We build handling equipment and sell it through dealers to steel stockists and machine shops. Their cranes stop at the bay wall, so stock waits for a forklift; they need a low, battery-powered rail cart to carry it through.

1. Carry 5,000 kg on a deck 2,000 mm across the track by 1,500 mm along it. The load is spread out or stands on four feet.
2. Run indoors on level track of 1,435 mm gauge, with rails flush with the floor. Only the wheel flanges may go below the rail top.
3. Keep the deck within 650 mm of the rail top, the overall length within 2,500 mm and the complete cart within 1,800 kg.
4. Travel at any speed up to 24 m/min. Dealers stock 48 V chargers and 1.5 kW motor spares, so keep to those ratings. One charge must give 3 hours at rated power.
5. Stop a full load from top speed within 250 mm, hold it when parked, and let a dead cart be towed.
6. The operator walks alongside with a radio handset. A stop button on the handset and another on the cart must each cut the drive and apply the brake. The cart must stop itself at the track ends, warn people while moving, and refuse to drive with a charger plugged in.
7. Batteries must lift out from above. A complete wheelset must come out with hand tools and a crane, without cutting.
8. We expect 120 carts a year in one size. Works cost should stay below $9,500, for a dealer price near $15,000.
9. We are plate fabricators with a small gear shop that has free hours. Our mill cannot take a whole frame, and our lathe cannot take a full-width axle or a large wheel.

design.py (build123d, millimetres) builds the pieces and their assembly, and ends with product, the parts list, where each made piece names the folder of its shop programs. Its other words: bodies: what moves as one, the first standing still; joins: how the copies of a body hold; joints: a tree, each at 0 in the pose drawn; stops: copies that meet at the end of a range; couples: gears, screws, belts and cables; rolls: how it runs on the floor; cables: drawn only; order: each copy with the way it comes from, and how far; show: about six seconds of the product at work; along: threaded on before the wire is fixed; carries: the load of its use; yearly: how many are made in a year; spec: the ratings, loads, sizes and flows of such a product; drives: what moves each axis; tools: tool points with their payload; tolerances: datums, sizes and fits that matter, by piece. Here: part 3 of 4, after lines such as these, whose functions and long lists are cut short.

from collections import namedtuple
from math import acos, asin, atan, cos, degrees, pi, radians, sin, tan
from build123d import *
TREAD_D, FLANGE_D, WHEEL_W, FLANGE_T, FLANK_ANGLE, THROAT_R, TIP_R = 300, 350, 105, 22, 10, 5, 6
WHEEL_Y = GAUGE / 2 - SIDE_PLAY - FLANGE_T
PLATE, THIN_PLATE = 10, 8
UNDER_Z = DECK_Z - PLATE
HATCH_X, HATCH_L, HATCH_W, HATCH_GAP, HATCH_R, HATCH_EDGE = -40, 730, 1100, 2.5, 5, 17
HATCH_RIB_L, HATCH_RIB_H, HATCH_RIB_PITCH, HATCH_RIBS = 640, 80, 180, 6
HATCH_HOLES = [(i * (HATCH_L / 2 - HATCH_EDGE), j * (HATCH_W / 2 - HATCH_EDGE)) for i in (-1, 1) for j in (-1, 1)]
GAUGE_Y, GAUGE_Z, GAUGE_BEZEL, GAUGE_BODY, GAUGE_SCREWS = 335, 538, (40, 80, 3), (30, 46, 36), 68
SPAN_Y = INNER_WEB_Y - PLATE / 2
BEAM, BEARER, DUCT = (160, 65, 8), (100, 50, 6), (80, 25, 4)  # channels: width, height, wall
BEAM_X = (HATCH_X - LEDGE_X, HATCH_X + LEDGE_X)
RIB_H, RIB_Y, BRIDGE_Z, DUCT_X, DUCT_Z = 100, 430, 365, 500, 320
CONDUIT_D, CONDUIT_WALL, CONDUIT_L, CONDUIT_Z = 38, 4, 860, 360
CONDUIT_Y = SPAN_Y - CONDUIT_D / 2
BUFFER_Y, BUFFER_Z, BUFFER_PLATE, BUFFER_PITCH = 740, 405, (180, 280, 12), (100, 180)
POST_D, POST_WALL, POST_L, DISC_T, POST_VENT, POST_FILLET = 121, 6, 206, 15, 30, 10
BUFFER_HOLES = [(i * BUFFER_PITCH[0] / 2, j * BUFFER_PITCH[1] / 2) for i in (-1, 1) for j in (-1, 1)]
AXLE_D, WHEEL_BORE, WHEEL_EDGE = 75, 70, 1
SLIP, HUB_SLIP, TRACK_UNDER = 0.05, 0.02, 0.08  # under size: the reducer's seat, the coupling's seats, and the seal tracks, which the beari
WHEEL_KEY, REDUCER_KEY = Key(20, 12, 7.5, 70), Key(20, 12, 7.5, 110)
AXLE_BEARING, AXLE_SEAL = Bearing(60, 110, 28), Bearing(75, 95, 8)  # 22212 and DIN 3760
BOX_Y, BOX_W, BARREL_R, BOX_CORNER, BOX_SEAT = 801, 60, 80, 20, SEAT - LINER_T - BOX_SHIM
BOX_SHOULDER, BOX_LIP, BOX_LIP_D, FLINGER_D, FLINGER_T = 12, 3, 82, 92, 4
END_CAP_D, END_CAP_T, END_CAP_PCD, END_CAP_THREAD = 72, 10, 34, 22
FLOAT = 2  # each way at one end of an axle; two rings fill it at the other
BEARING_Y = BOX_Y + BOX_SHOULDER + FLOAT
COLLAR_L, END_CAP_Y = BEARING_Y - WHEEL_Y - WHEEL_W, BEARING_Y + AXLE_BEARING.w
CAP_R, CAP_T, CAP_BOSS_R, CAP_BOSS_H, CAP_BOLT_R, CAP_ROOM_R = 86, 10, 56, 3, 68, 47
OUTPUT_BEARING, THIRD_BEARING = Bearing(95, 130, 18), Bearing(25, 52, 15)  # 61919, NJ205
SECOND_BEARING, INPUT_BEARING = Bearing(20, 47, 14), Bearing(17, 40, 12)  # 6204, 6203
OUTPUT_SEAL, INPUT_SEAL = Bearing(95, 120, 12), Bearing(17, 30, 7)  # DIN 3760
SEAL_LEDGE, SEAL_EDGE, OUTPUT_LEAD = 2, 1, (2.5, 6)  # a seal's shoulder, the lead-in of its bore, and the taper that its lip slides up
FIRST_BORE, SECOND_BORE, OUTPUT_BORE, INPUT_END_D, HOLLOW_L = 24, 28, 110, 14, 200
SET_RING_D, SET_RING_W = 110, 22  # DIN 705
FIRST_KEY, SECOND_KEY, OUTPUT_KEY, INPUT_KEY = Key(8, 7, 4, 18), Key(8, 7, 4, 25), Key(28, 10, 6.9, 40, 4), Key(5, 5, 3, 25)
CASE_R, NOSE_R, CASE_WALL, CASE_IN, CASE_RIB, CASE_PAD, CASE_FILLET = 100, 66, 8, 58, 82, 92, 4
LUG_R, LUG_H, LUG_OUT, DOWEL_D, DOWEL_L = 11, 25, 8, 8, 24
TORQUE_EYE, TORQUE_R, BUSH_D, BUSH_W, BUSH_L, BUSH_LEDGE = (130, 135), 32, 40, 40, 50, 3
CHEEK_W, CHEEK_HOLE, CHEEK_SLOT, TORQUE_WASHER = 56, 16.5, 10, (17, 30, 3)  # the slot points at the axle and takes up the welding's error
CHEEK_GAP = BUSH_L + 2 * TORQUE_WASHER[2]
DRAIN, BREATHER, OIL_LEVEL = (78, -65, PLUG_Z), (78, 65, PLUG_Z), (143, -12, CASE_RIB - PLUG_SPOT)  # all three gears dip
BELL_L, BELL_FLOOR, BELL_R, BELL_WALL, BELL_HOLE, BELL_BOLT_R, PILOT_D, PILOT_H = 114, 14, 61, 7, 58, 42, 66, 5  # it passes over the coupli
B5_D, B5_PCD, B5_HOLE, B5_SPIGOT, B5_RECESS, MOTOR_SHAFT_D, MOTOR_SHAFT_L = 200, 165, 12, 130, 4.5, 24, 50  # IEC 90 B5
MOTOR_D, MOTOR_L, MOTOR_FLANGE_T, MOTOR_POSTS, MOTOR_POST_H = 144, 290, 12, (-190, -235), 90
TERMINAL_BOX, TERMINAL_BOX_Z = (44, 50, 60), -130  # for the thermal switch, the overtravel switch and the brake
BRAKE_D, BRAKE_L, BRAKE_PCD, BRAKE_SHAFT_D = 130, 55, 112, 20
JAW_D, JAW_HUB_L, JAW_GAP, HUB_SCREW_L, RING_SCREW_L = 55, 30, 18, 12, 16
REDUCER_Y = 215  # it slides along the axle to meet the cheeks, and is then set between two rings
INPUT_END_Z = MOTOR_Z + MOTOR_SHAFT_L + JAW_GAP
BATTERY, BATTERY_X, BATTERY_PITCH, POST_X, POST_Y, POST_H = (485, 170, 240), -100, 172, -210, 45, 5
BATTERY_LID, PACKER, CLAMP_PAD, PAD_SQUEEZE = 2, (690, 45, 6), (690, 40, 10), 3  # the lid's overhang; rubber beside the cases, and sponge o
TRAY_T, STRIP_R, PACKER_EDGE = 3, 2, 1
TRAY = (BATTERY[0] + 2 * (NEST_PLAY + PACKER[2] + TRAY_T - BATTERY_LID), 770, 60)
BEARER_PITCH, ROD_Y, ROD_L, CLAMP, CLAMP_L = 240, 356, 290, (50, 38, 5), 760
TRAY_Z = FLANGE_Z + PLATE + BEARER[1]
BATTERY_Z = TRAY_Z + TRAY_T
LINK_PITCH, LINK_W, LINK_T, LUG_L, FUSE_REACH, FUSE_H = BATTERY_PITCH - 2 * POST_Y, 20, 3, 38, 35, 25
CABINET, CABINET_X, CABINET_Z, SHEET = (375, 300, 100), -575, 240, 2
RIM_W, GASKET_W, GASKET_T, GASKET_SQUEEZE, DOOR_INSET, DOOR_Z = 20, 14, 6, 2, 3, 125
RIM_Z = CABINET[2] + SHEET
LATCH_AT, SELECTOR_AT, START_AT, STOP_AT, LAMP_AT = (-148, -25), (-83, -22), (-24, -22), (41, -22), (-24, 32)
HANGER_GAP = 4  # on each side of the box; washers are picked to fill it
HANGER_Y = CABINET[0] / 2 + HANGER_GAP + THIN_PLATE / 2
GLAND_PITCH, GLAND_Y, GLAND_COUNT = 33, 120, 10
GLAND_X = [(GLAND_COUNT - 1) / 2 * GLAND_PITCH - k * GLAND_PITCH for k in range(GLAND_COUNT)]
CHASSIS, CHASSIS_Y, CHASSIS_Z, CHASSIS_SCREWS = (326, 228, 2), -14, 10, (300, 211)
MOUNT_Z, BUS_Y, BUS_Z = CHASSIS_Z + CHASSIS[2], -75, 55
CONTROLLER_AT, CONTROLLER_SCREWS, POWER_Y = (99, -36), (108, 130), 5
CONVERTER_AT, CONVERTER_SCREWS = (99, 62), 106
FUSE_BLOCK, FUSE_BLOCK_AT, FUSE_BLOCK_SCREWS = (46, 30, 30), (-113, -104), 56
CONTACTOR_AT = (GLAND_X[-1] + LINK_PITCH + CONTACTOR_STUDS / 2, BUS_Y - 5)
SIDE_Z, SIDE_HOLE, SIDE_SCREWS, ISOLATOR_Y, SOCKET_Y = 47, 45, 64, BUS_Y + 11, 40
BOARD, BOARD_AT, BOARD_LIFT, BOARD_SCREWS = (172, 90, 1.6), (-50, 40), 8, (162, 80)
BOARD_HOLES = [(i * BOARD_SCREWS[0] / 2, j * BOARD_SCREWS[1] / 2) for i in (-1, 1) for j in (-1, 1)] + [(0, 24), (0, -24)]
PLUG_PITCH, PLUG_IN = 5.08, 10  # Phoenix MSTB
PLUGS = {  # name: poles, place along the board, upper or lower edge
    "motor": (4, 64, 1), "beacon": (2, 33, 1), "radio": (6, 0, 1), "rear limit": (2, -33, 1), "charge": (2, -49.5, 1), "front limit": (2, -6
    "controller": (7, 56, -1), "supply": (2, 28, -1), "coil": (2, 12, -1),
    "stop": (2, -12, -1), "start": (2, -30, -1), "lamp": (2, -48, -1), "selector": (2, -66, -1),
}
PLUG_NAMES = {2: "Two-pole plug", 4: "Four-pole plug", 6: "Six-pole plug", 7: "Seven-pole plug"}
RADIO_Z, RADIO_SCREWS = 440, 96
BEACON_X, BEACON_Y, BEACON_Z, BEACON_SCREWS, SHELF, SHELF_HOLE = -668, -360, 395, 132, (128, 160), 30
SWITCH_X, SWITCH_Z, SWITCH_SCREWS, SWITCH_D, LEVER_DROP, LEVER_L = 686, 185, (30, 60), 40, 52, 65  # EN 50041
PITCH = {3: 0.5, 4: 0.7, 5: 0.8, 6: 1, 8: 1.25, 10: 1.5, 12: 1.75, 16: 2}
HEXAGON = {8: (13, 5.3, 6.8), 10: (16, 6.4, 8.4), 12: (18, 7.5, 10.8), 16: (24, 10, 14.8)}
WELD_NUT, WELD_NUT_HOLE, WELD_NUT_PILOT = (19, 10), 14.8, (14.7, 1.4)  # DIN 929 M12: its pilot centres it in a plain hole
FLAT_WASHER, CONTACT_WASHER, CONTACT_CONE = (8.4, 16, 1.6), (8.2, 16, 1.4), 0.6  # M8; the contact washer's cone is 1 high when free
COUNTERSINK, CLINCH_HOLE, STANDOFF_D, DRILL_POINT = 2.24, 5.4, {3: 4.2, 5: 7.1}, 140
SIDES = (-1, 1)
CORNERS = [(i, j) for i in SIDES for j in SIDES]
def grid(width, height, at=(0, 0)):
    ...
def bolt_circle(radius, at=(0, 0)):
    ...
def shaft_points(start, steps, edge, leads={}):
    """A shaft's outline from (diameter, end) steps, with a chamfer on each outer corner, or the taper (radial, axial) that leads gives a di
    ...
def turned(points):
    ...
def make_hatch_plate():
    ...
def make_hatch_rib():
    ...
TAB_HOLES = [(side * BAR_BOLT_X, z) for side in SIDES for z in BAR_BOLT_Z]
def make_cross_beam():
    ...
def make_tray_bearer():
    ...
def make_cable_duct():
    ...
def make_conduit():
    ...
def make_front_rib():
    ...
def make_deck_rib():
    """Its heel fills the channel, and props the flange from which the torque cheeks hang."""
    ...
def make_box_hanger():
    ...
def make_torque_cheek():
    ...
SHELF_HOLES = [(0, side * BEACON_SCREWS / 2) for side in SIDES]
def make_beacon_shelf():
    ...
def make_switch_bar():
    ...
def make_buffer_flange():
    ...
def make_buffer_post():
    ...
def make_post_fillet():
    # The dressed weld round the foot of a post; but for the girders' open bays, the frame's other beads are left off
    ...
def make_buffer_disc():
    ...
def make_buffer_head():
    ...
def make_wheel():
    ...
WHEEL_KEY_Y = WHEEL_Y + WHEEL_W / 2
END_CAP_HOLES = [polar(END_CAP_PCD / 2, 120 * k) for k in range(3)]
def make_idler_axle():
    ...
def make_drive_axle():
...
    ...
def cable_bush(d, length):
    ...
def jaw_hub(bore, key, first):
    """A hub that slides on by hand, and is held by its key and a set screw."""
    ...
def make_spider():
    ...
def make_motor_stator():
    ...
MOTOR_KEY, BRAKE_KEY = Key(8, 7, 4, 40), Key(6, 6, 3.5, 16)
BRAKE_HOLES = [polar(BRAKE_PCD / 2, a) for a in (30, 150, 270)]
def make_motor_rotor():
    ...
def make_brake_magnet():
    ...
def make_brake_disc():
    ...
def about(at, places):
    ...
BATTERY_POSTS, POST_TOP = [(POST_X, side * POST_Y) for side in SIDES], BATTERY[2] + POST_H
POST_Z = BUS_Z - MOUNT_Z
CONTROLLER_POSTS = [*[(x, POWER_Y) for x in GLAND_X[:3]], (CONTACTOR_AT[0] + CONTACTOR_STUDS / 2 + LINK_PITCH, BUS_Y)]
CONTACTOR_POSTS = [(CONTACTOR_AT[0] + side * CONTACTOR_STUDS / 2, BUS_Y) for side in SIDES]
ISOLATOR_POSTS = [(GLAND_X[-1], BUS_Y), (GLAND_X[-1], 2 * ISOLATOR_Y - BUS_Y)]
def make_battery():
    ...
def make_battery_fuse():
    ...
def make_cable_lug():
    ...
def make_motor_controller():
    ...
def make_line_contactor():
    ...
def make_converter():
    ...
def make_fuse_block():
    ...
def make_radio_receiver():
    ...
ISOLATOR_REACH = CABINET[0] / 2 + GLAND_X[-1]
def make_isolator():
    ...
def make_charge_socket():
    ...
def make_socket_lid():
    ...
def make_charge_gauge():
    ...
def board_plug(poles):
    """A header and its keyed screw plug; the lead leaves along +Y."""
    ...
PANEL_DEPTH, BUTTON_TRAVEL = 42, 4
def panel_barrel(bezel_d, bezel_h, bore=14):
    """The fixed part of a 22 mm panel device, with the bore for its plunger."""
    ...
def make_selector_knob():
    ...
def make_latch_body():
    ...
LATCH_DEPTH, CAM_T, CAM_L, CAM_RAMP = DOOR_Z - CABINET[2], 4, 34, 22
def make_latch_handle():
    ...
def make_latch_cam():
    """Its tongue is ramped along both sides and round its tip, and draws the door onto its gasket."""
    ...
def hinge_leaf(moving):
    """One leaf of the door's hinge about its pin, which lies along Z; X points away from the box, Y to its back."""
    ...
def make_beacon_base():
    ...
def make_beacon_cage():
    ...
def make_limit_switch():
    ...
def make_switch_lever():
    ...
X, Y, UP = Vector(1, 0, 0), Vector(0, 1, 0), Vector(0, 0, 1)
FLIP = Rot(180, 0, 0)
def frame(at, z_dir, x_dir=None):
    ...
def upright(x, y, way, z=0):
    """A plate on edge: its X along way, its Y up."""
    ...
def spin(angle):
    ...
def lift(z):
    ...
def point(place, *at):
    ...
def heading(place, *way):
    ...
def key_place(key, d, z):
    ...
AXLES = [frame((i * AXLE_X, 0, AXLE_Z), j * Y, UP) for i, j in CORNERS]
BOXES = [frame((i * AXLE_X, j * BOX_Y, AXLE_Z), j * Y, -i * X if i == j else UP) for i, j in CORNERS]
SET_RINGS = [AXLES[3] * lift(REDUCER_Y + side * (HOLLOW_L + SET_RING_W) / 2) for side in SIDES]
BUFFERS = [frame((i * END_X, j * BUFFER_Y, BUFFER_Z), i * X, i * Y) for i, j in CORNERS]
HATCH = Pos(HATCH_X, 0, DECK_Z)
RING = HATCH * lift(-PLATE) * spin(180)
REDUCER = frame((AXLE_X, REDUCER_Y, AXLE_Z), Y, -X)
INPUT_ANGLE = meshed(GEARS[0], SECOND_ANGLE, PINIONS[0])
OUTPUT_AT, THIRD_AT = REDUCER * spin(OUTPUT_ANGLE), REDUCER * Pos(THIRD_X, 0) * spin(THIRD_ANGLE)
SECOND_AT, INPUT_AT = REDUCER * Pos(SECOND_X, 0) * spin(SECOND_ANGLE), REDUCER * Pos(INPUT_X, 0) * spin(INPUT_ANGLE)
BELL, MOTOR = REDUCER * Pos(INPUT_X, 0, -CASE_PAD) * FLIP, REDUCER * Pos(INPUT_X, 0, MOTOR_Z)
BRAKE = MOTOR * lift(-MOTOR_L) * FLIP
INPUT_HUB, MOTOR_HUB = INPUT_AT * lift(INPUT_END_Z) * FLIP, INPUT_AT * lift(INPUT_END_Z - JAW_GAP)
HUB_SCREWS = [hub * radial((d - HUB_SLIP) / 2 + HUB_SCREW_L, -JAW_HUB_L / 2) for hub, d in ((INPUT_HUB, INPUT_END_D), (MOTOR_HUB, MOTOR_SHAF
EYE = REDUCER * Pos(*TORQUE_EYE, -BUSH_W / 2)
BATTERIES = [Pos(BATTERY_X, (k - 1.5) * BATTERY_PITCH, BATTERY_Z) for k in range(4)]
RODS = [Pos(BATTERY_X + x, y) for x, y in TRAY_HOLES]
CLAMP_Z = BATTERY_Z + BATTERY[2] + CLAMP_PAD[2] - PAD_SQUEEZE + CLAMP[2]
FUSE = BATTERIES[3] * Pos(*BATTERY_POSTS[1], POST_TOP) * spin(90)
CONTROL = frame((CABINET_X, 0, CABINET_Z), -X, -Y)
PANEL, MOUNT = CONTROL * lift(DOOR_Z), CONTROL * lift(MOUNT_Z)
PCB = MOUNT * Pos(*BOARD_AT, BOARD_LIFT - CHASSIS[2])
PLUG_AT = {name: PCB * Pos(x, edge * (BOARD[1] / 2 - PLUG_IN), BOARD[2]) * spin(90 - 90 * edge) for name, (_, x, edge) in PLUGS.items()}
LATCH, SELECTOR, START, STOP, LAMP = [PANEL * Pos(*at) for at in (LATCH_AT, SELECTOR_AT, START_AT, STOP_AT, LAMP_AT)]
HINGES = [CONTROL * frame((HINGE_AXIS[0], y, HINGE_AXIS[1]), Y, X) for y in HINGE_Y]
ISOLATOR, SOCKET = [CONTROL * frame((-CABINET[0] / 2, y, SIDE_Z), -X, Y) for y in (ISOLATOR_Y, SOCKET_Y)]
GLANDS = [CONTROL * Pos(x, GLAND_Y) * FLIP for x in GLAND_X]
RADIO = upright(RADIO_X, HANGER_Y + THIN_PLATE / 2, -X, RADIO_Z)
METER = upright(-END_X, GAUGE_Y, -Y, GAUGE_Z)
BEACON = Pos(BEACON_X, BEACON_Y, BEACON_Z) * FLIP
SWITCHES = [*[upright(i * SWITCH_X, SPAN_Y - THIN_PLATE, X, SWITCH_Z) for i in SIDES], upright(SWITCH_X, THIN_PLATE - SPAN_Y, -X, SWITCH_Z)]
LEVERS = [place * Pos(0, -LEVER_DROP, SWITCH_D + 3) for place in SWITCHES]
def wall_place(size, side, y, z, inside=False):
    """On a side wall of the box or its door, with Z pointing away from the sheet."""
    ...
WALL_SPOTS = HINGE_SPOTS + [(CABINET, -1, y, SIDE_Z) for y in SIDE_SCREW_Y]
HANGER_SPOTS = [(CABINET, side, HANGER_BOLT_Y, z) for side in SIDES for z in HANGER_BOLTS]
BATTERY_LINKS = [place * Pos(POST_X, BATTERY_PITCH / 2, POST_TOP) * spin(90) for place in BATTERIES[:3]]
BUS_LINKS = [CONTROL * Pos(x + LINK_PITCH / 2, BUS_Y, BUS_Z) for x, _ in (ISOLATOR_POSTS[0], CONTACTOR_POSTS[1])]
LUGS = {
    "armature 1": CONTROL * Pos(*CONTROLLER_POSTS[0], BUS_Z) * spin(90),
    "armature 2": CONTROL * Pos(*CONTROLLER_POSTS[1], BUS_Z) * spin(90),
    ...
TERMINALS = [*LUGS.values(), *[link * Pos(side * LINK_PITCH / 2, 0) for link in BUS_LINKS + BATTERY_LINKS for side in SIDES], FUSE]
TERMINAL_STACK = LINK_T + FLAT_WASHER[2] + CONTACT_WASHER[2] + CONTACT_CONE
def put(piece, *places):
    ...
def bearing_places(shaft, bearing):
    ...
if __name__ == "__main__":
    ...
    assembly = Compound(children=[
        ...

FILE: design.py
        *put(make_cross_beam(), *[frame((x, 0, UNDER_Z - BEAM[0] / 2), i * Y, UP) for i, x in zip(SIDES, BEAM_X)]),  # Cross beam
        *put(make_tray_bearer(), *[frame((BATTERY_X + i * BEARER_PITCH / 2, 0, TRAY_Z), Y, X) for i in SIDES]),  # Tray bearer
        *put(make_cable_duct(), *[upright(i * DUCT_X, 0, X, DUCT_Z) for i in SIDES]),  # Cable duct
        *put(make_conduit(), *[frame((-CONDUIT_L / 2, j * CONDUIT_Y, CONDUIT_Z), X) for j in SIDES]),  # Conduit
        *put(cable_bush(CONDUIT_D - 2 * CONDUIT_WALL, 12), *[frame((i * CONDUIT_L / 2, j * CONDUIT_Y, CONDUIT_Z), i * X) for i, j in CORNERS]),  # Conduit bush
        *put(make_deck_rib(), *[upright(0, j * y, X) for y in (HANGER_Y, RIB_Y) for j in SIDES]),  # Deck rib
        *put(make_front_rib(), *[upright(0, j * RIB_Y, X) for j in SIDES]),  # Front rib
        *put(make_box_hanger(), *[upright(0, j * HANGER_Y, X) for j in SIDES]),  # Box hanger
        *put(make_torque_cheek(), *[EYE * lift(side * (CHEEK_GAP + PLATE) / 2) for side in SIDES]),  # Torque cheek
        *put(make_beacon_shelf(), Pos(BEACON_X, BEACON_Y, BEACON_Z + THIN_PLATE / 2)),  # Beacon shelf
        *put(cable_bush(SHELF_HOLE, THIN_PLATE - 1), Pos(BEACON_X, BEACON_Y, BEACON_Z + THIN_PLATE)),  # Shelf bush
        *put(make_hatch_plate(), HATCH * lift(-PLATE / 2)),  # Hatch plate
        *put(make_hatch_rib(), *[upright(HATCH_X, (k - (HATCH_RIBS - 1) / 2) * HATCH_RIB_PITCH, X, UNDER_Z) for k in range(HATCH_RIBS)]),  # Hatch rib
        *put(countersunk_screw(10, 25), *[HATCH * Pos(*at) for at in HATCH_HOLES]),  # Hatch screw
        *put(make_ring_pan(), RING),  # Ring pan
        *put(make_lifting_ring(), RING),  # Lifting ring
        *put(make_buffer_flange(), *[place * lift(BUFFER_PLATE[2] / 2) for place in BUFFERS]),  # Buffer flange
        *put(make_buffer_post(), *[place * lift(BUFFER_PLATE[2]) for place in BUFFERS]),  # Buffer post
        *put(make_post_fillet(), *[place * lift(BUFFER_PLATE[2]) for place in BUFFERS]),  # Post fillet
        *put(make_buffer_disc(), *[place * lift(BUFFER_PLATE[2] + POST_L + DISC_T / 2) for place in BUFFERS]),  # Buffer disc
        *put(make_buffer_head(), *[place * lift(BUFFER_PLATE[2] + POST_L + DISC_T) for place in BUFFERS]),  # Buffer head
        *put(countersunk_screw(12, 35), *[place * Pos(*at, BUFFER_PLATE[2]) for place in BUFFERS for at in BUFFER_HOLES]),  # Buffer screw
        *put(make_weld_nut(), *[place * Pos(*at, -PLATE) * FLIP * spin(90) for place in BUFFERS for at in BUFFER_HOLES]),  # Weld nut
        *put(make_wheel(), *[place * lift(WHEEL_Y) for place in AXLES]),  # Wheel
        *put(make_idler_axle(), AXLES[1]),  # Idler axle
        *put(make_drive_axle(), AXLES[3]),  # Drive axle
        *put(parallel_key(WHEEL_KEY), *[place * key_place(WHEEL_KEY, WHEEL_BORE, WHEEL_KEY_Y) for place in AXLES]),  # Axle key
        *put(parallel_key(REDUCER_KEY), AXLES[3] * key_place(REDUCER_KEY, AXLE_D, REDUCER_Y)),  # Reducer key
        *put(make_set_ring(), *SET_RINGS),  # Set ring
        *put(set_screw(12, RING_SCREW_L), *[place * radial((AXLE_D - SLIP) / 2 + RING_SCREW_L, 0) for place in SET_RINGS]),  # Ring screw
        *put(make_seal_collar(), *[place * lift(WHEEL_Y + WHEEL_W) for place in AXLES]),  # Seal collar
        *put(rolling_set(AXLE_BEARING, "barrel"), *[place * lift(BEARING_Y) for place in AXLES]),  # Axle bearing inner
        *put(outer_race(AXLE_BEARING, "barrel"), *[place * lift(BEARING_Y) for place in AXLES]),  # Axle bearing outer
        *put(make_axle_cap(), *[place * lift(END_CAP_Y + END_CAP_T / 2) for place in AXLES]),  # Axle cap
        *put(hex_bolt(10, 30), *[place * Pos(*at, END_CAP_Y + END_CAP_T) for place in AXLES for at in END_CAP_HOLES]),  # Cap bolt
        *put(make_axle_box(), *BOXES),  # Axle box
        *put(lip_seal(AXLE_SEAL, AXLE_SEAL.d), *[place * lift(BOX_LIP + AXLE_SEAL.w) * FLIP for place in BOXES]),  # Axle seal
        *put(make_locating_ring(), *[place * lift(BOX_SHOULDER + z) for place in BOXES[1::2] for z in (0, FLOAT + AXLE_BEARING.w)]),  # Locating ring
        *put(make_box_cover(), *[place * lift(BOX_W) for place in BOXES]),  # Box cover
        *put(hex_bolt(8, 25), *[place * Pos(*at, BOX_W + CAP_T) for place in BOXES for at in CAP_HOLES]),  # Cover bolt
        *put(hex_fitting(8, 5.5, 9, 3, [(2.2, 3), (2.2, 6), (3.2, 7), (3.2, 8), (2, 10), (0, 10)]), *[place * lift(BOX_W + CAP_T + CAP_BOSS_H) for place in BOXES]),  # Grease nipple
        *put(socket_screw(16, 70), *[place * seat for place in BOXES for seat in foot_seats()]),  # Axle box screw
        *put(make_gear_case(), REDUCER),  # Gear case
        *put(make_gear_cover(), REDUCER),  # Gear cover
        *put(make_hollow_shaft(), OUTPUT_AT),  # Hollow shaft
        *put(make_output_gear(), OUTPUT_AT * spin(180)),  # Output gear
        *put(make_output_spacer(), OUTPUT_AT),  # Output spacer
        *put(parallel_key(OUTPUT_KEY), OUTPUT_AT * spin(180) * key_place(*SHAFT_KEYS[3])),  # Output gear key
        *put(make_third_shaft(), THIRD_AT),  # Third shaft
        *put(make_second_gear(), THIRD_AT),  # Second gear
        *put(make_third_spacer(), THIRD_AT),  # Third spacer
        *put(parallel_key(SECOND_KEY), THIRD_AT * key_place(*SHAFT_KEYS[2])),  # Second gear key
        *put(make_second_shaft(), SECOND_AT),  # Second shaft
        *put(make_first_gear(), SECOND_AT),  # First gear
        *put(make_second_spacer(), SECOND_AT),  # Second spacer

        *put(parallel_key(FIRST_KEY), SECOND_AT * key_place(*SHAFT_KEYS[1])),  # First gear key
        *put(make_input_shaft(), INPUT_AT),  # Input shaft
        *put(make_input_spacer(), INPUT_AT),  # Input spacer
        *put(parallel_key(INPUT_KEY), INPUT_AT * key_place(*SHAFT_KEYS[0])),  # Input key
        *put(rolling_set(OUTPUT_BEARING, "ball"), *bearing_places(OUTPUT_AT, OUTPUT_BEARING)),  # Output bearing inner
        *put(outer_race(OUTPUT_BEARING, "ball"), *bearing_places(OUTPUT_AT, OUTPUT_BEARING)),  # Output bearing outer
        *put(rolling_set(THIRD_BEARING, "roller"), *bearing_places(THIRD_AT, THIRD_BEARING)),  # Third bearing inner
        *put(outer_race(THIRD_BEARING, "roller"), *bearing_places(THIRD_AT, THIRD_BEARING)),  # Third bearing outer
        *put(inner_ring(SECOND_BEARING), *bearing_places(SECOND_AT, SECOND_BEARING)),  # Second bearing inner
        *put(outer_ring(SECOND_BEARING), *bearing_places(SECOND_AT, SECOND_BEARING)),  # Second bearing outer
        *put(inner_ring(INPUT_BEARING), *bearing_places(INPUT_AT, INPUT_BEARING)),  # Input bearing inner
        *put(outer_ring(INPUT_BEARING), *bearing_places(INPUT_AT, INPUT_BEARING)),  # Input bearing outer
        *put(lip_seal(OUTPUT_SEAL, OUTPUT_TRACK), *[REDUCER * turn * lift(CASE_PAD - SEAL_EDGE - OUTPUT_SEAL.w) for turn in (FLIP, Location())]),  # Output seal
        *put(lip_seal(INPUT_SEAL, INPUT_TRACK), BELL * lift(-PILOT_H - SEAL_EDGE - INPUT_SEAL.w)),  # Input seal
        *put(turned(shaft_points(0, [(DOWEL_D, DOWEL_L)], 0.8)), *[REDUCER * Pos(*at, -DOWEL_L / 2) for at in CASE_DOWELS]),  # Case dowel
        *put(socket_screw(8, 45), *[REDUCER * Pos(*at, LUG_SEAT) for at in CASE_SCREWS]),  # Case screw
        *put(hex_fitting(12, 12, 13, 9, [(8.5, 0), (8.5, 3), (0, 3)]), REDUCER * Pos(DRAIN), REDUCER * Pos(OIL_LEVEL)),  # Oil plug
        *put(hex_fitting(12, 12, 17, 6, [(5, 6), (5, 10), (8, 10), (8, 17), (0, 19)]), REDUCER * Pos(BREATHER)),  # Breather
        *put(make_torque_bush(), EYE * lift(-BUSH_W / 2)),  # Torque bush
        *put(ring(*TORQUE_WASHER), *[EYE * turn * lift(z) for z in (BUSH_L / 2, CHEEK_GAP / 2 + PLATE) for turn in (FLIP, Location())]),  # Torque washer
        *put(hex_bolt(16, 110), EYE * lift(CHEEK_GAP / 2 + PLATE + TORQUE_WASHER[2])),  # Torque bolt
        *put(locking_nut(16), EYE * FLIP * lift(CHEEK_GAP / 2 + PLATE + TORQUE_WASHER[2])),  # Torque nut
        *put(make_motor_bell(), BELL),  # Motor bell
        *put(socket_screw(8, 25), *[BELL * Pos(*at, BELL_SEAT) for at in bolt_circle(BELL_BOLT_R)]),  # Bell screw
        *put(jaw_hub(INPUT_END_D, INPUT_KEY, 0), INPUT_HUB),  # Input hub
        *put(make_spider(), INPUT_AT * lift(INPUT_END_Z - JAW_GAP)),  # Spider
        *put(jaw_hub(MOTOR_SHAFT_D, MOTOR_KEY, 60), MOTOR_HUB),  # Motor hub
        *put(set_screw(6, HUB_SCREW_L), *HUB_SCREWS),  # Hub screw
        *put(make_motor_stator(), MOTOR),  # Motor stator
        *put(make_motor_rotor(), MOTOR * spin(INPUT_ANGLE)),  # Motor rotor
        *put(socket_screw(10, 25), *[MOTOR * Pos(*at, -MOTOR_FLANGE_T) * FLIP for at in bolt_circle(B5_PCD / 2)]),  # Motor screw
        *put(make_brake_magnet(), BRAKE),  # Brake magnet
        *put(make_brake_disc(), BRAKE * spin(-INPUT_ANGLE)),  # Brake disc
        *put(socket_screw(6, 65), *[BRAKE * Pos(x, -y, BRAKE_L) for x, y in BRAKE_HOLES]),  # Brake screw
        *put(make_battery_tray(), Pos(BATTERY_X, 0, TRAY_Z)),  # Battery tray
        *put(make_battery(), *BATTERIES),  # Battery
        *put(make_battery_packer(), *[upright(BATTERY_X + i * (TRAY[0] / 2 - TRAY_T), 0, -i * X, TRAY_Z + TRAY[2]) for i in SIDES]),  # Battery packer
        *put(make_clamp_pad(), *[Pos(BATTERY_X + i * BEARER_PITCH / 2, 0, CLAMP_Z - CLAMP[2] - CLAMP_PAD[2] / 2) * spin(90) for i in SIDES]),  # Clamp pad
        *put(make_clamp_bar(), *[upright(BATTERY_X + i * BEARER_PITCH / 2, 0, X, CLAMP_Z - CLAMP[2]) for i in SIDES]),  # Clamp bar
        *put(turned(shaft_points(-ROD_L, [(10, 0)], 0.6)), *[place * lift(CLAMP_Z + 17) for place in RODS]),  # Tie rod
        *put(nut(10), *[place * at for at in (lift(TRAY_Z - BEARER[2]) * FLIP, lift(BATTERY_Z)) for place in RODS]),  # Rod nut
        *put(locking_nut(10), *[place * lift(CLAMP_Z + 2) for place in RODS]),  # Clamp nut
        *put(ring(10.5, 20, 2), *[place * lift(CLAMP_Z) for place in RODS]),  # Rod washer
        *put(make_link_bar(), *[place * lift(LINK_T / 2) for place in BUS_LINKS + BATTERY_LINKS]),  # Link bar
        *put(make_battery_fuse(), FUSE),  # Battery fuse
        *put(make_cable_lug(), *LUGS.values()),  # Cable lug
        *put(ring(*FLAT_WASHER), *[place * lift(LINK_T) for place in TERMINALS]),  # Terminal washer
        *put(make_contact_washer(), *[place * lift(LINK_T + FLAT_WASHER[2]) for place in TERMINALS]),  # Contact washer
        *put(hex_bolt(8, 16), *[place * lift(TERMINAL_STACK) for place in TERMINALS]),  # Terminal bolt
        *put(make_control_box(), CONTROL),  # Control box
        *put(make_box_rim(), CONTROL * lift(RIM_Z - SHEET / 2)),  # Box rim
        *put(make_door_gasket(), CONTROL * lift(RIM_Z + GASKET_T / 2)),  # Door gasket
        *put(make_box_door(), PANEL * Rot(0, 180, 0)),  # Box door
        *put(hinge_leaf(False), *HINGES),  # Hinge box leaf
        *put(hinge_leaf(True), *HINGES),  # Hinge door leaf
        *put(make_clinch_nut(), *[wall_place(*spot, inside=True) for spot in WALL_SPOTS], *[MOUNT * Pos(*at, -CHASSIS[2]) * FLIP for at in UNIT_HOLES]),  # Clinch nut
        *put(pan_screw(4, 8), *[wall_place(*spot) * lift(3) for spot in WALL_SPOTS]),  # Wall screw
        *put(ring(8.4, 21, HANGER_GAP), *[wall_place(*spot) for spot in HANGER_SPOTS]),  # Hanger washer
        *put(hex_bolt(8, 30), *[wall_place(*spot) * lift(HANGER_GAP + THIN_PLATE) for spot in HANGER_SPOTS]),  # Hanger bolt
        *put(locking_nut(8), *[wall_place(*spot, inside=True) for spot in HANGER_SPOTS]),  # Hanger nut
        *put(make_cable_gland(), *GLANDS),  # Cable gland
        *put(nut(16, 24, 8), *[CONTROL * Pos(x, GLAND_Y, SHEET) for x in GLAND_X]),  # Gland nut
        *put(ring(5, STANDOFF_D[5], CHASSIS_Z), *[CONTROL * Pos(*at) for at in CHASSIS_HOLES]),  # Plate standoff
        *put(make_mounting_plate(), MOUNT * lift(-CHASSIS[2] / 2)),  # Mounting plate
        *put(pan_screw(5, 10), *[MOUNT * Pos(*at) for at in CHASSIS_HOLES], LATCH * lift(-LATCH_DEPTH - CAM_T) * FLIP * lift(1)),  # Plate screw
        *put(make_motor_controller(), MOUNT * Pos(*CONTROLLER_AT)),  # Motor controller
        *put(make_line_contactor(), MOUNT * Pos(*CONTACTOR_AT)),  # Line contactor
        *put(make_converter(), MOUNT * Pos(*CONVERTER_AT)),  # Converter
        *put(make_fuse_block(), MOUNT * Pos(*FUSE_BLOCK_AT)),  # Fuse block
        *put(pan_screw(4, 10), *[MOUNT * Pos(*at, 4) for at in UNIT_HOLES]),  # Unit screw
        *put(pan_screw(4, 10), *[RADIO * Pos(0, side * RADIO_SCREWS / 2, 4) for side in SIDES]),  # Unit screw
        *put(pan_screw(4, 10), *[METER * Pos(0, side * GAUGE_SCREWS / 2, GAUGE_BEZEL[2]) for side in SIDES]),  # Gauge screw
        *put(ring(3, STANDOFF_D[3], BOARD_LIFT), *[MOUNT * Pos(*at, -CHASSIS[2]) for at in BOARD_POSTS]),  # Board standoff
        *put(make_relay_board(), PCB),  # Relay board
        *put(pan_screw(3, 6), *[PCB * Pos(*at, BOARD[2]) for at in BOARD_HOLES]),  # Board screw
        *put(board_plug(2), *[place for name, place in PLUG_AT.items() if PLUGS[name][0] == 2]),  # Two-pole plug
        *put(board_plug(4), PLUG_AT["motor"]),  # Four-pole plug
        *put(board_plug(6), PLUG_AT["radio"]),  # Six-pole plug
        *put(board_plug(7), PLUG_AT["controller"]),  # Seven-pole plug
        *put(make_isolator(), ISOLATOR),  # Isolator
        *put(make_charge_socket(), SOCKET),  # Charge socket
        *put(make_socket_lid(), SOCKET),  # Socket lid
        *put(panel_barrel(60, 12), STOP),  # Stop switch
        *put(turned([(0, 0), (6.9, 0), (6.9, 18), (20, 22), (20, 33, 5), (0, 35)]), STOP),  # Stop mushroom
        *put(panel_barrel(32, 10), START),  # Start switch
        *put(turned([(0, 0), (6.9, 0), (6.9, 14), (12, 14), (12, 20, 2), (0, 20)]), START),  # Start button
        *put(panel_barrel(32, 12), SELECTOR),  # Selector switch
        *put(make_selector_knob(), SELECTOR),  # Selector knob
        *put(turned([(0, -PANEL_DEPTH), (10, -PANEL_DEPTH), (10, -16), (11, -16), (11, 0), (14.5, 0), (14.5, 5, 3), (0, 6)]), LAMP),  # Ready lamp
        *put(nut(22, 26, 4), *[place * lift(-SHEET) * FLIP * spin(30) for place in (STOP, START, SELECTOR, LAMP, LATCH)]),  # Panel nut
        *put(make_latch_body(), LATCH),  # Latch body
        *put(make_latch_handle(), LATCH),  # Latch handle
        *put(make_latch_cam(), LATCH * lift(-LATCH_DEPTH - CAM_T)),  # Latch cam
        *put(ring(5.3, 10, 1), LATCH * lift(-LATCH_DEPTH - CAM_T - 1)),  # Latch washer
        *put(make_radio_receiver(), RADIO),  # Radio receiver
        *put(make_charge_gauge(), METER),  # Charge gauge
        *put(make_beacon_base(), BEACON),  # Beacon base
        *put(turned([(0, 50), (34, 50), (32, 135, 18), (0, 135)]), BEACON),  # Beacon lamp
        *put(turned([(43, 50), (46, 50), (46, 162, 38), (0, 162), (0, 159), (43, 159, 35)]), BEACON),  # Beacon dome
        *put(make_beacon_cage(), BEACON),  # Beacon cage
        *put(socket_screw(6, 12), *[BEACON * Pos(*at, 6) for at in SHELF_HOLES]),  # Beacon screw
        *put(make_switch_bar(), *[upright(0, SPAN_Y - THIN_PLATE / 2, i * X) for i in SIDES], upright(0, THIN_PLATE / 2 - SPAN_Y, X)),  # Switch bar
        *put(hex_bolt(8, 16), *[frame((x, SPAN_Y - THIN_PLATE, z), -Y, UP) for x, z in TAB_HOLES],
             *[frame((x, THIN_PLATE - SPAN_Y, z), Y, UP) for x, z in TAB_HOLES[2:]]),  # Bar bolt
        *put(make_limit_switch(), *SWITCHES),  # Limit switch
        *put(make_switch_lever(), *LEVERS),  # Switch lever
        *put(socket_screw(5, 45), *[place * Pos(*at, SWITCH_D) for place in SWITCHES for at in grid(*SWITCH_SCREWS)]),  # Switch screw
    ])


# ======== Cables
# 48 V, 37 A rated and 67 A at start: Battery-1 to 4 in series, 100 A fuse, 16 mm2 lead, isolator, link bar, line contactor,
#   link bar, controller, two 16 mm2 leads to the motor; a 16 mm2 lead returns from the controller to the battery.
#   The controller is set to 67 A, and folds back to 37 A after 10 s. It ramps up and down at 0.4 m/s2, which the wheels hold on steel.
#   The fuse block feeds the charge socket (30 A) from the isolator's battery side, and from its switched side (10 A) the converter,
#   the gauge and the controller's key input, through which the controller precharges its capacitors. Neither pole is joined to the frame.
# 24 V, 5 A from the converter to the relay board (3.15 A fuse), 2.3 A at most; its minus is the battery's:
#   RUN: the stop button, the selector, the charge socket's interlock, the start button, the motor's thermal switch and the overtravel switch,
#   which is joined to the thermal switch in the motor's terminal box, in series
#   pick up K1, which holds itself past the start button, and feeds the ready lamp and the radio receiver.
#   DRIVE: RUN through the receiver's two stop relays, which open on the handset's stop button or a lost link. It alone feeds
#   the contactor's coil (0.5 A), the brake (1.25 A) and the beacon (0.3 A), so either stop button cuts the drive and drops the brake.
#   The controller switches their minus sides: it closes the contactor once it is precharged and has found the contacts open,
#   lifts the brake once the motor has current, and sets it after the ramp, or at a fault.
#   Each of the two coils runs down through a diode and a 39 V suppressor in series, whichever side is opened; the controller's outputs have no diodes
#   of their own, and see 65 V. Blocking diodes keep the brake's current out of the contactor's coil and the beacon. The brake falls in within 0.1 s,
#   and an emergency stop takes the loaded cart 150 mm, against 204 mm on the ramp.
#   The receiver's two commands pass the front and rear limit switches straight to the controller, and its 0 to 5 V output sets
#   0 to 24 m/min. There is no encoder: the controller regulates by armature voltage.
# The handset and the charger are not on the cart. Grey cables have two to seven cores.
# The thin wires' ring terminals, the boots on the posts and the cable ties are left off
POWER_D, CONTROL_D, WIRE_D = 9, 6, 4
BOW_FOOT, BOW_HEAD, BOW_SLOPE = (138, -72, 100), (150, 80, 115), 2.5  # the door's leads are tied before and after this bow


def via(at, way, body="frame"):
    return [body, list(at), list(Vector(way).normalized())]


def on(place, at, way, body="frame"):
    return via(point(place, *at), heading(place, *way), body)


def backward(*stations):
    return [[body, at, [-v for v in way]] for body, at, way in reversed(stations)]


def cable(d, *through, finish="black rubber"):
    return {"d": d, "finish": finish, "through": list(through)}


def from_lug(name):
    return on(LUGS[name], (LUG_L, 0, 5.5), X)


def from_plug(name):
    return on(PLUG_AT[name], (0, PLUG_IN + 10, 7), Y)


def out_of_box(k):
    return [on(GLANDS[k], (0, 0, -9), UP), on(GLANDS[k], (0, 0, 27), UP)]


def conduit_run(side, lane, dy=0, dz=0):
    """Along the duct to a girder, then back through its conduit."""
    y, z = side * CONDUIT_Y + dy, CONDUIT_Z + dz
    return [via((lane, side * 260, z), side * Y), via((lane, y - side * 55, z), side * Y), via((-CONDUIT_L / 2 - 8, y, z), X), via((CONDUIT_L / 2 + 8, y, z), X)]


def into_switch(k):
    return on(SWITCHES[k], (0, 59, SWITCH_D / 2), -Y)


def door_lead(name, at, level):
    """From the board over the controller, up beside the hinge in a free bow that twists as the door opens, and down the door to one device."""
    x, top = BOARD_AT[0] + PLUGS[name][1], 125 + level
    return cable(WIRE_D, from_plug(name), on(CONTROL, (x, -38, 48), UP), on(CONTROL, (x + 30, -38 - level, 71), X), on(CONTROL, (132, -116 - level, 85), X),
                 on(CONTROL * Pos(level, level / 2), BOW_FOOT, (-BOW_SLOPE, 1, 0)), on(CONTROL * Pos(level, -level / 2), BOW_HEAD, (BOW_SLOPE, 1, 0), "door"),
                 on(CONTROL, (142, top, BOW_HEAD[2]), -X, "door"), on(CONTROL, (at[0] + 80, top, BOW_HEAD[2]), -X, "door"),
                 on(CONTROL, (at[0] + 28, at[1] + 20, 92), -Y, "door"), on(CONTROL, (at[0] + 10, at[1], 90), -X, "door"), finish="grey rubber")


def box_wire(*stations, finish="red rubber"):
    return cable(WIRE_D, *[s if isinstance(s, list) else on(CONTROL, *s) for s in stations], finish=finish)


def motor_run(lane, leave):
    """Out of the conduit, along the rear duct, and over its edge toward the motor."""
    return [via((lane, -585, DUCT_Z + 26), Y), via((lane, leave - 110, DUCT_Z + 13), Y), via((DUCT_X - DUCT[0] / 2, leave, DUCT_Z + 38), -X)]


def on_fuse(way, end):
    return FUSE_BLOCK_AT[0] + way * 11, FUSE_BLOCK_AT[1] + end * 8, MOUNT_Z + FUSE_BLOCK[2]


SWITCHED, MINUS, UNSWITCHED = [(*post, BUS_Z + TERMINAL_STACK + HEXAGON[8][1]) for post in (CONTACTOR_POSTS[0], CONTROLLER_POSTS[2], ISOLATOR_POSTS[1])]
CONVERTER_IN, CONVERTER_OUT = (CONVERTER_AT[0] - 20, CONVERTER_AT[1], MOUNT_Z + 26), (CONVERTER_AT[0] - 38, CONVERTER_AT[1], MOUNT_Z + 26)
KEY_INPUT, TERMINAL_X = (CONTROLLER_AT[0] - 45, CONTROLLER_AT[1] + 15, MOUNT_Z + 36), -MOTOR_D / 2 - TERMINAL_BOX[0] / 4
CABLES = [
    cable(POWER_D, from_lug("battery plus"), via((-430, 170, 388), (-1, -0.3, -0.4)), *backward(from_lug("isolator plus"), *out_of_box(9)), finish="red rubber"),
    cable(POWER_D, from_lug("battery minus"), via((-440, -190, 385), (-0.3, 1, 0)), *backward(from_lug("controller minus"), *out_of_box(2))),
    cable(POWER_D, from_lug("armature 1"), *out_of_box(0), *conduit_run(-1, -512, -5, -4), *motor_run(512, -200), *backward(from_lug("motor 1")), finish="red rubber"),
    cable(POWER_D, from_lug("armature 2"), *out_of_box(1), *conduit_run(-1, -498, 5, -4), *motor_run(498, -245), *backward(from_lug("motor 2"))),
    cable(CONTROL_D, from_plug("motor"), *out_of_box(4), via((-490, -80, 371), -Y), *conduit_run(-1, -486, 0, 6), *motor_run(480, -130),
          on(MOTOR, (TERMINAL_X, 100, TERMINAL_BOX_Z), -Y), on(MOTOR, (TERMINAL_X, TERMINAL_BOX[1] / 2, TERMINAL_BOX_Z), -Y), finish="grey rubber"),
    cable(CONTROL_D, on(MOTOR, (TERMINAL_X, 0, TERMINAL_BOX_Z - TERMINAL_BOX[2] / 2), -UP), on(BRAKE, (-BRAKE_D / 2 - 40, 0, 5), UP),
          on(BRAKE, (-BRAKE_D / 2, 0, 40), X), finish="grey rubber"),
    cable(CONTROL_D, on(MOTOR, (TERMINAL_X, TERMINAL_BOX[1] / 2, TERMINAL_BOX_Z + 18), Y), on(MOTOR, (TERMINAL_X, 100, TERMINAL_BOX_Z + 18), Y),
          *backward(*motor_run(527, -90)[1:]), via((527, -540, 360), -Y), via((SWITCH_X - 70, -625, 360), X), into_switch(2), finish="grey rubber"),
    cable(CONTROL_D, from_plug("beacon"), *out_of_box(5), via((-522, -30, 387), -Y), via((-522, -290, 400), -Y), via((-600, BEACON_Y, 450), -X), on(BEACON, (0, 0, -15), UP), on(BEACON, (0, 0, 0), UP), finish="grey rubber"),
    cable(CONTROL_D, from_plug("radio"), *out_of_box(6), via((-515, 100, 383), Y), via((-515, 180, 400), Y), on(RADIO, (-32, 0, 22), X), finish="grey rubber"),
    cable(CONTROL_D, from_plug("rear limit"), *out_of_box(7), *conduit_run(1, -495), via((SWITCH_X - 70, 632, 355), X), into_switch(1), finish="grey rubber"),
    cable(CONTROL_D, from_plug("front limit"), *out_of_box(8), via((-510, 200, 353), Y), via((-510, 540, 360), Y), via((70 - SWITCH_X, 625, 360), -X), into_switch(0), finish="grey rubber"),
    cable(CONTROL_D, on(CONTROL, (CONVERTER_AT[0] - 10, CONVERTER_AT[1] + 12, MOUNT_Z + 26), UP), on(CONTROL, (GLAND_X[3] + 18, 92, 62), (-1, 0.7, 0)), *out_of_box(3), via((-525, 0, 400), Y),
          via((-525, 240, 425), (0, 1, 0.4)), via((-640, GAUGE_Y, GAUGE_Z), -X), on(METER, (0, 0, -GAUGE_BODY[2]), UP), finish="grey rubber"),
    box_wire((SWITCHED, (-0.3, -1, 0.3)), (on_fuse(1, -1), -UP)),
    box_wire((on_fuse(1, 1), UP), ((-90, -70, 72), Y), ((0, 20, 62), (1, 0.7, 0)), ((CONVERTER_IN[0] - 16, CONVERTER_IN[1] - 6, 60), X), (CONVERTER_IN, -UP)),
    box_wire(((on_fuse(1, 1)[0] + 6, *on_fuse(1, 1)[1:]), UP), ((-78, -76, 80), (0.5, 1, 0)), ((0, -24, 80), X), ((KEY_INPUT[0] - 24, KEY_INPUT[1], 76), X), (KEY_INPUT, -UP)),
    box_wire((MINUS, (0.6, 1, 0.4)), ((CONVERTER_AT[0], 40, 64), Y), ((CONVERTER_AT[0], *CONVERTER_IN[1:]), -UP), finish="black rubber"),
    box_wire((UNSWITCHED, (1, -0.4, 0.4)), ((-130, -88, 70), -Y), (on_fuse(-1, -1), -UP)),
    box_wire((point(CONTROL.inverse() * SOCKET, 0, 8, -20), X), ((-130, 10, 60), -Y), ((-118, -68, 70), -Y), (on_fuse(-1, 1), -UP)),
    box_wire((point(CONTROL.inverse() * SOCKET, 0, -8, -20), X), ((-100, 30, 74), X), (MINUS, (1, -0.3, -0.3)), finish="black rubber"),
    box_wire(from_plug("charge"), ((BOARD_AT[0] + PLUGS["charge"][1], 110, 44), UP), ((-108, 88, 62), (-0.6, -1, 0)),
             (point(CONTROL.inverse() * SOCKET, 12, 0, -20), -X), finish="grey rubber"),
    box_wire(from_plug("supply"), ((-20, -34, 44), UP), ((-10, -10, 58), Y), ((CONVERTER_OUT[0] - 20, CONVERTER_OUT[1], 54), X), (CONVERTER_OUT, -UP), finish="grey rubber"),
    box_wire(from_plug("coil"), ((CONTACTOR_AT[0] + 18, CONTACTOR_AT[1] + 22, 32), -Y), finish="grey rubber"),
    cable(CONTROL_D, from_plug("controller"), on(CONTROL, (CONTROLLER_AT[0] - 60, -48, 30), X), finish="grey rubber"),
    door_lead("stop", STOP_AT, 0), door_lead("start", START_AT, 5), door_lead("lamp", LAMP_AT, 10), door_lead("selector", SELECTOR_AT, 15),
]


# ======== The product
YELLOW, BLACK, GREY, BLUE = "#f7c200 paint", "black paint", "#b9bcba paint", "#2f6690 paint"
S235, DC01, C45, CASE_STEEL, IRON = "mild steel S235", "steel DC01", "steel C45", "case-hardening steel 16MnCr5", "cast iron"


def made(material, finish, *names, **more):
    return {name: {"folder": name.lower().replace(" ", "_"), "material": material, "finish": finish, **more} for name in names}


def bought(name, finish, grams, material="steel", *threads):
    return {"bought": name, "finish": finish, "material": material, "grams": grams, **({"threads": list(threads)} if threads else {})}


def thread(d, start, end, male=False, pitch=None):
    return {"male": male, "d": d, "pitch": pitch or PITCH[d], "from": list(start), "to": list(end)}


def post_threads(places, top):
    return [thread(8, (x, y, top), (x, y, top - 14)) for x, y in places]


def radial_thread(d, outside, bore, z):
    return thread(d, (-outside / 2, 0, z), (-bore / 2, 0, z))


def stud(d, length, pitch=None):
    return thread(d, (0, 0, 0), (0, 0, -length), True, pitch)


def copies(name, *numbers):
    """Copies by their numbers; a range stands for all of its numbers."""
    return [f"{name}-{n}" for k in numbers for n in (k if isinstance(k, range) else [k])]


def every(name, count):
    return copies(name, range(1, count + 1))


def joined(how, *pairs):
    return [[a, b, how] for a, others in pairs for b in ([others] if isinstance(others, str) else others)]


def step(names, way=None, travel=0, **more):
    return {"put": [names] if isinstance(names, str) else names, **({"from": list(way), "travel": travel} if way else {}), **more}


def group(name, *steps):
    return {"group": name, "steps": list(steps)}


def hinge(name, place, moves=None, on="frame", axis=None, **more):
    return {"name": name, "type": "hinge", "on": on, "moves": moves or name, "at": point(place, 0, 0, 0), "axis": list(axis or heading(place, 0, 0, 1)), **more}


MOTOR_NAME = "DC traction motor 48 V 1.5 kW 1500 rpm IP44, IEC 90 B5, with thermal switch"
BRAKE_NAME = "spring-applied disc brake 16 N m, 24 V 30 W, with hand release"
BEACON_NAME = "caged LED beacon with sounder 24 V 7 W"
LIMIT_NAME = "roller-lever limit switch 1 NC 10 A IP67"
STOP_NAME, START_NAME, SELECTOR_NAME = "emergency stop switch 22 mm 1 NC 10 A", "push button switch 22 mm 1 NO 10 A", "selector switch 22 mm off-on 10 A"
HINGE_NAME, LATCH_NAME = "screw-on cabinet hinge 40 mm", "quarter-turn cabinet latch 22 mm"
RING_NAME = "weld-in recessed folding lifting ring 250 kg"
SOCKET_NAME = "finger-safe charging socket 48 V 30 A, with sprung lid and 5 A interlock switch"
BARREL = stud(22, 16, 1)

PIECES = {
    **made(S235, YELLOW, "Deck plate", "Side ledge", "Cross ledge", "Front plate", "Rear plate", "Side skirt", "Outer web", "Inner web", "Bottom flange",
           "Diaphragm", "Side gusset", "Upper rib", "Wheel bridge", "Horn stay", "Leg gusset", "Left horn", "Right horn", "Seat pad", "Seat liner", "Cross beam",
           "Tray bearer", "Cable duct", "Conduit", "Deck rib", "Front rib", "Box hanger", "Torque cheek", "Beacon shelf", "Hatch plate", "Hatch rib", "Buffer flange", "Buffer post",
           "Buffer disc", "Switch bar"),
    **made(S235, BLACK, "Battery tray", "Clamp bar"),
    **made("alloy steel 42CrMo4", "#6e1410 paint", "Wheel"),
    **made(C45, BLACK, "Idler axle", "Drive axle"),
    **made(S235, "blackened steel", "Axle cap"),
    **made(C45, "blackened steel", "Seal collar", "Locating ring", "Input spacer", "Second spacer", "Third spacer", "Output spacer"),
    **made(C45, "steel", "Hollow shaft"),
    **made("cast steel", BLACK, "Axle box"),
    **made(IRON, BLACK, "Box cover"),
    **made(IRON, BLUE, "Gear case", "Gear cover", "Motor bell"),
    **made(CASE_STEEL, "steel", "Output gear", "Third shaft", "Second gear", "Second shaft", "First gear", "Input shaft"),
    **made("copper", "tin", "Link bar"),
    **made(DC01, GREY, "Control box", "Box rim", "Box door"),
    **made("galvanised steel DX51D", "zinc steel", "Mounting plate", "Seat shim"),
    **made("foam", "black rubber", "Door gasket", "Clamp pad"),
    **made("rubber EPDM", "black rubber", "Battery packer"),
    **made("FR4", "green plastic", "Relay board"),
    **{name: {"bought": size} for name, size in {
        "Case dowel": "ISO2338 8x24", "Case screw": "ISO4762 M8x45", "Torque bolt": "ISO4017 M16x110", "Torque nut": "ISO7040 M16", "Torque washer": "ISO7089 M16",
        "Cap bolt": "ISO4017 M10x30", "Ring screw": "ISO4026 M12x16", "Hub screw": "ISO4026 M6x12",
        "Bell screw": "ISO4762 M8x25", "Motor screw": "ISO4762 M10x25", "Brake screw": "ISO4762 M6x65", "Tie rod": "ROD M10x290", "Rod nut": "ISO4032 M10",
        "Clamp nut": "ISO7040 M10", "Rod washer": "ISO7089 M10", "Terminal bolt": "ISO4017 M8x16", "Terminal washer": "ISO7089 M8", "Clinch nut": "CLINCH M4", "Wall screw": "ISO7045 M4x8",
        "Hanger bolt": "ISO4017 M8x30", "Hanger nut": "ISO7040 M8", "Cable gland": "GLAND M16", "Gland nut": "ISO4035 M16x1.5", "Plate standoff": "STANDOFF M5x10",
        "Plate screw": "ISO7045 M5x10", "Unit screw": "ISO7045 M4x10", "Board standoff": "STANDOFF M3x8", "Board screw": "ISO7045 M3x6", "Latch washer": "ISO7089 M5",
        "Beacon screw": "ISO4762 M6x12", "Switch screw": "ISO4762 M5x45"}.items()},

    **{name: {"bought": size, "finish": "blackened steel"} for name, size in {
        "Hatch screw": "ISO10642 M10x25", "Gauge screw": "ISO7045 M4x10", "Buffer screw": "ISO10642 M12x35", "Cover bolt": "ISO4017 M8x25",
        "Axle box screw": "ISO4762 M16x70", "Bar bolt": "ISO4017 M8x16"}.items()},
    **{f"{shaft} bearing {part}": {"bought": f"BEARING {number}"} for shaft, number in (("Second", 6204), ("Input", 6203)) for part in ("inner", "outer")},
    "Third bearing inner": bought("cylindrical roller bearing NJ205, 25 x 52 x 15", "steel", 85),
    "Third bearing outer": bought("cylindrical roller bearing NJ205, 25 x 52 x 15", "steel", 55),
    "Output bearing inner": bought("ball bearing 61919, 95 x 130 x 18", "steel", 360),
    "Output bearing outer": bought("ball bearing 61919, 95 x 130 x 18", "steel", 250),
    "Axle bearing inner": bought("spherical roller bearing 22212, 60 x 110 x 28", "steel", 770),
    "Axle bearing outer": bought("spherical roller bearing 22212, 60 x 110 x 28", "steel", 380),
    "Set ring": bought("shaft collar DIN 705 A 75 x 110 x 22", "blackened steel", 860, "steel", radial_thread(12, SET_RING_D, AXLE_D, 0)),
    "Axle seal": bought("shaft seal DIN 3760 75 x 95 x 8", "black rubber", 30, "rubber NBR"),
    "Output seal": bought("shaft seal DIN 3760 95 x 120 x 12", "black rubber", 65, "rubber NBR"),
    "Input seal": bought("shaft seal DIN 3760 17 x 30 x 7", "black rubber", 5, "rubber NBR"),
    "Axle key": bought("parallel key DIN 6885 A 20 x 12 x 70", "steel", 124),
    "Reducer key": bought("parallel key DIN 6885 A 20 x 12 x 110", "steel", 198),
    "Output gear key": bought("low parallel key DIN 6885-3, 28 x 10 x 40, with square ends", "steel", 88),
    "Second gear key": bought("parallel key DIN 6885 A 8 x 7 x 25", "steel", 10),
    "First gear key": bought("parallel key DIN 6885 A 8 x 7 x 18", "steel", 7),
    "Input key": bought("parallel key DIN 6885 A 5 x 5 x 25", "steel", 5),
    "Weld nut": bought("hexagon weld nut DIN 929 M12", "steel", 14, "steel", thread(12, (0, 0, -WELD_NUT_PILOT[1]), (0, 0, WELD_NUT[1]))),
    "Post fillet": bought("welding wire G3Si1, laid as a 10 mm fillet", YELLOW, 120),
    "Girder fillet": bought("welding wire G3Si1, laid as an 8 mm fillet", YELLOW, 290),
    "Ring pan": bought(RING_NAME, YELLOW, 520),
    "Lifting ring": bought(RING_NAME, "zinc steel", 90),
    "Buffer head": bought("polyurethane stud buffer 135 x 120, M12 x 35", "#d62f2a plastic", 1300, "polyurethane", stud(12, 35)),
    "Conduit bush": bought("ribbed conduit end bush 30", "black plastic", 4, "PA6"),
    "Shelf bush": bought("ribbed cable bush 30 x 7", "black plastic", 3, "PA6"),
    "Grease nipple": bought("grease nipple DIN 71412 M8 x 1", "blackened steel", 4, "steel", stud(8, 5.5, 1)),
    "Oil plug": bought("screw plug M12 x 1.5 with captive sealing ring", "zinc steel", 20, "steel", stud(12, 12, 1.5)),
    "Breather": bought("gearbox breather plug M12 x 1.5 with captive sealing ring", "brass", 25, "brass", stud(12, 12, 1.5)),
    "Torque bush": bought("rubber-metal bush 16 x 40 x 50", "black rubber", 150, "rubber NR"),
    "Hanger washer": bought("thick washer DIN 7349 M8, 8.4 x 21 x 4", "zinc steel", 9),
    "Input hub": bought("jaw coupling hub size 24, bore 14 with keyway", "steel", 570, "steel", radial_thread(6, JAW_D, INPUT_END_D, -JAW_HUB_L / 2)),
    "Motor hub": bought("jaw coupling hub size 24, bore 24 with keyway", "steel", 500, "steel", radial_thread(6, JAW_D, MOTOR_SHAFT_D, -JAW_HUB_L / 2)),
    "Spider": bought("jaw coupling spider size 24, 35 N m", "orange plastic", 20, "TPU"),
    "Motor stator": bought(MOTOR_NAME, BLUE, 19000, "steel", *[thread(8, (0, MOTOR_POST_H, z), (0, MOTOR_POST_H - 14, z)) for z in MOTOR_POSTS],
                           *[thread(6, (x, y, -MOTOR_L), (x, y, 14 - MOTOR_L)) for x, y in BRAKE_HOLES]),
    "Motor rotor": bought(MOTOR_NAME, "steel", 9000),
    "Brake magnet": bought(BRAKE_NAME, "zinc steel", 3300),
    "Brake disc": bought(BRAKE_NAME, "dark grey paint", 350),
    "Battery": bought("sealed lead-acid battery 12 V 150 Ah", "dark grey plastic", 44000, "ABS", *post_threads(BATTERY_POSTS, POST_TOP)),
    "Battery fuse": bought("battery terminal fuse 58 V 100 A", "red plastic", 90, "copper", *post_threads([(FUSE_REACH, 0)], FUSE_H)),
    "Contact washer": bought("conical spring contact washer NF E 25-511 Z8, 8.2 x 16 x 1.4, 2.4 high when free", "zinc steel", 2, "spring steel"),
    "Cable lug": bought("cable lug 16 mm2 M8", "tin", 14, "copper"),
    "Motor controller": bought("four-quadrant DC motor controller 48 V 150 A, with precharge, protected inputs, 0-5 V speed input, and 2 A 100 V open-drain contactor and brake outputs",
                               "black plastic", 1100, "aluminium", *post_threads(about(CONTROLLER_AT, CONTROLLER_POSTS), POST_Z)),
    "Line contactor": bought("DC line contactor 48 V 100 A, coil 24 V 12 W", "dark grey plastic", 350, "PBT", *post_threads(about(CONTACTOR_AT, CONTACTOR_POSTS), POST_Z)),
    "Converter": bought("DC-DC converter 48 V to 24 V 5 A, common minus, fused", "aluminium", 220, "aluminium"),
    "Fuse block": bought("two-way blade fuse block 58 V, with fuses of 10 A and 30 A", "black plastic", 60, "PA6"),
    "Radio receiver": bought("radio remote receiver 24 V 2 W, polarity-protected, 2 direction relays, 0-5 V speed output, 2 monitored stop relays 4 A, IP65", "orange plastic", 250, "ABS"),
    "Isolator": bought("battery isolator switch 48 V 200 A", "red plastic", 220, "PA6",
                       *[thread(8, (y - ISOLATOR_Y, SIDE_Z - BUS_Z, -ISOLATOR_REACH), (y - ISOLATOR_Y, SIDE_Z - BUS_Z + 14, -ISOLATOR_REACH)) for _, y in ISOLATOR_POSTS]),
    "Charge socket": bought(SOCKET_NAME, "blue plastic", 90, "PA6"),
    "Socket lid": bought(SOCKET_NAME, "blue plastic", 8, "PA6"),
    "Charge gauge": bought("LED battery charge gauge 48 V 1 W", "#5c1020 plastic", 80, "PC"),
    **{name: bought(f"keyed plug and header MSTB 2.5/{poles}, 12 A", "green plastic", 2 * poles + 1, "PA6") for poles, name in PLUG_NAMES.items()},
    "Stop switch": bought(STOP_NAME, "#e3d24a plastic", 45, "PA6", BARREL),
    "Stop mushroom": bought(STOP_NAME, "red plastic", 15, "PC"),
    "Start switch": bought(START_NAME, "black plastic", 35, "PA6", BARREL),
    "Start button": bought(START_NAME, "#128a52 plastic", 5, "PC"),
    "Selector switch": bought(SELECTOR_NAME, "black plastic", 35, "PA6", BARREL),
    "Selector knob": bought(SELECTOR_NAME, "black plastic", 8, "PA6"),
    "Ready lamp": bought("LED pilot lamp 22 mm 24 V 0.5 W", "white plastic", 20, "PC", BARREL),
    "Panel nut": bought("panel nut M22 x 1", "zinc steel", 6, "brass", thread(22, (0, 0, 0), (0, 0, 4), pitch=1)),
    "Latch body": bought(LATCH_NAME, "chrome", 90, "zinc", BARREL),
    "Latch handle": bought(LATCH_NAME, "dark grey paint", 70, "zinc", thread(5, (0, 0, -LATCH_DEPTH - CAM_T), (0, 0, 12 - LATCH_DEPTH - CAM_T))),
    "Latch cam": bought("latch cam 34 mm, 8 mm square", "zinc steel", 15),
    "Hinge box leaf": bought(HINGE_NAME, GREY, 22, "zinc"),
    "Hinge door leaf": bought(HINGE_NAME, GREY, 18, "zinc"),
    "Beacon base": bought(BEACON_NAME, "grey paint", 500, "aluminium"),
    "Beacon lamp": bought(BEACON_NAME, "#8c1418 plastic", 150, "PC"),
    "Beacon dome": bought(BEACON_NAME, "clear", 220, "glass"),
    "Beacon cage": bought(BEACON_NAME, "white paint", 150),
    "Limit switch": bought(LIMIT_NAME, "#8c98a3 paint", 240, "aluminium"),
    "Switch lever": bought(LIMIT_NAME, "steel", 40),
}


def wheelset(i):
    """The copies that turn with the front (0) or rear (1) axle."""
    ends = (2 * i + 1, 2 * i + 2)
    reducer = ["Reducer key-1", "Hollow shaft-1", "Output gear-1", "Output gear key-1", "Output spacer-1",
               *[c for name in ("Output bearing inner", "Set ring", "Ring screw") for c in every(name, 2)]]
    return [AXLE_BARS[i], *reducer * i, *[c for name in ("Wheel", "Axle key", "Seal collar", "Axle bearing inner", "Axle cap") for c in copies(name, *ends)],
            *copies("Cap bolt", range(6 * i + 1, 6 * i + 7))]


AXLE_BARS, HORN_PLATES = ["Idler axle-1", "Drive axle-1"], ["Left horn-1", "Right horn-1", "Right horn-2", "Left horn-2"]
BOARD_PLUGS = [c for poles, name in PLUG_NAMES.items() for c in every(name, [p for p, *_ in PLUGS.values()].count(poles))]
ENDS, SHAFTS = ["Front plate-1", "Rear plate-1"], {"Output": "Hollow shaft-1", "Third": "Third shaft-1", "Second": "Second shaft-1", "Input": "Input shaft-1"}
BODIES = {
    "frame": ["Deck plate-1"],
    "idler axle": wheelset(0),
    "drive axle": wheelset(1),
    "third shaft": ["Third shaft-1", "Second gear-1", "Third spacer-1", "Second gear key-1", *every("Third bearing inner", 2)],
    "second shaft": ["Second shaft-1", "First gear-1", "Second spacer-1", "First gear key-1", *every("Second bearing inner", 2)],
    "motor shaft": ["Input shaft-1", "Input spacer-1", "Input key-1", *every("Input bearing inner", 2), "Input hub-1", "Spider-1", "Motor hub-1", *every("Hub screw", 2),
                    "Motor rotor-1", "Brake disc-1"],
    "door": ["Box door-1", *every("Hinge door leaf", 2), *copies("Clinch nut", range(5, 9)), *copies("Wall screw", range(5, 9)), "Stop switch-1", "Start switch-1",
             "Selector switch-1", "Ready lamp-1", "Latch body-1", *every("Panel nut", 5)],
    "latch": ["Latch handle-1", "Latch cam-1", "Latch washer-1", "Plate screw-5"],
    "socket lid": ["Socket lid-1"],
    "stop button": ["Stop mushroom-1"],
    "start button": ["Start button-1"],
    "selector": ["Selector knob-1"],
    "front lever": ["Switch lever-1"],
    "rear lever": ["Switch lever-2"],
    "overtravel lever": ["Switch lever-3"],
    "lifting ring": ["Lifting ring-1"],
}
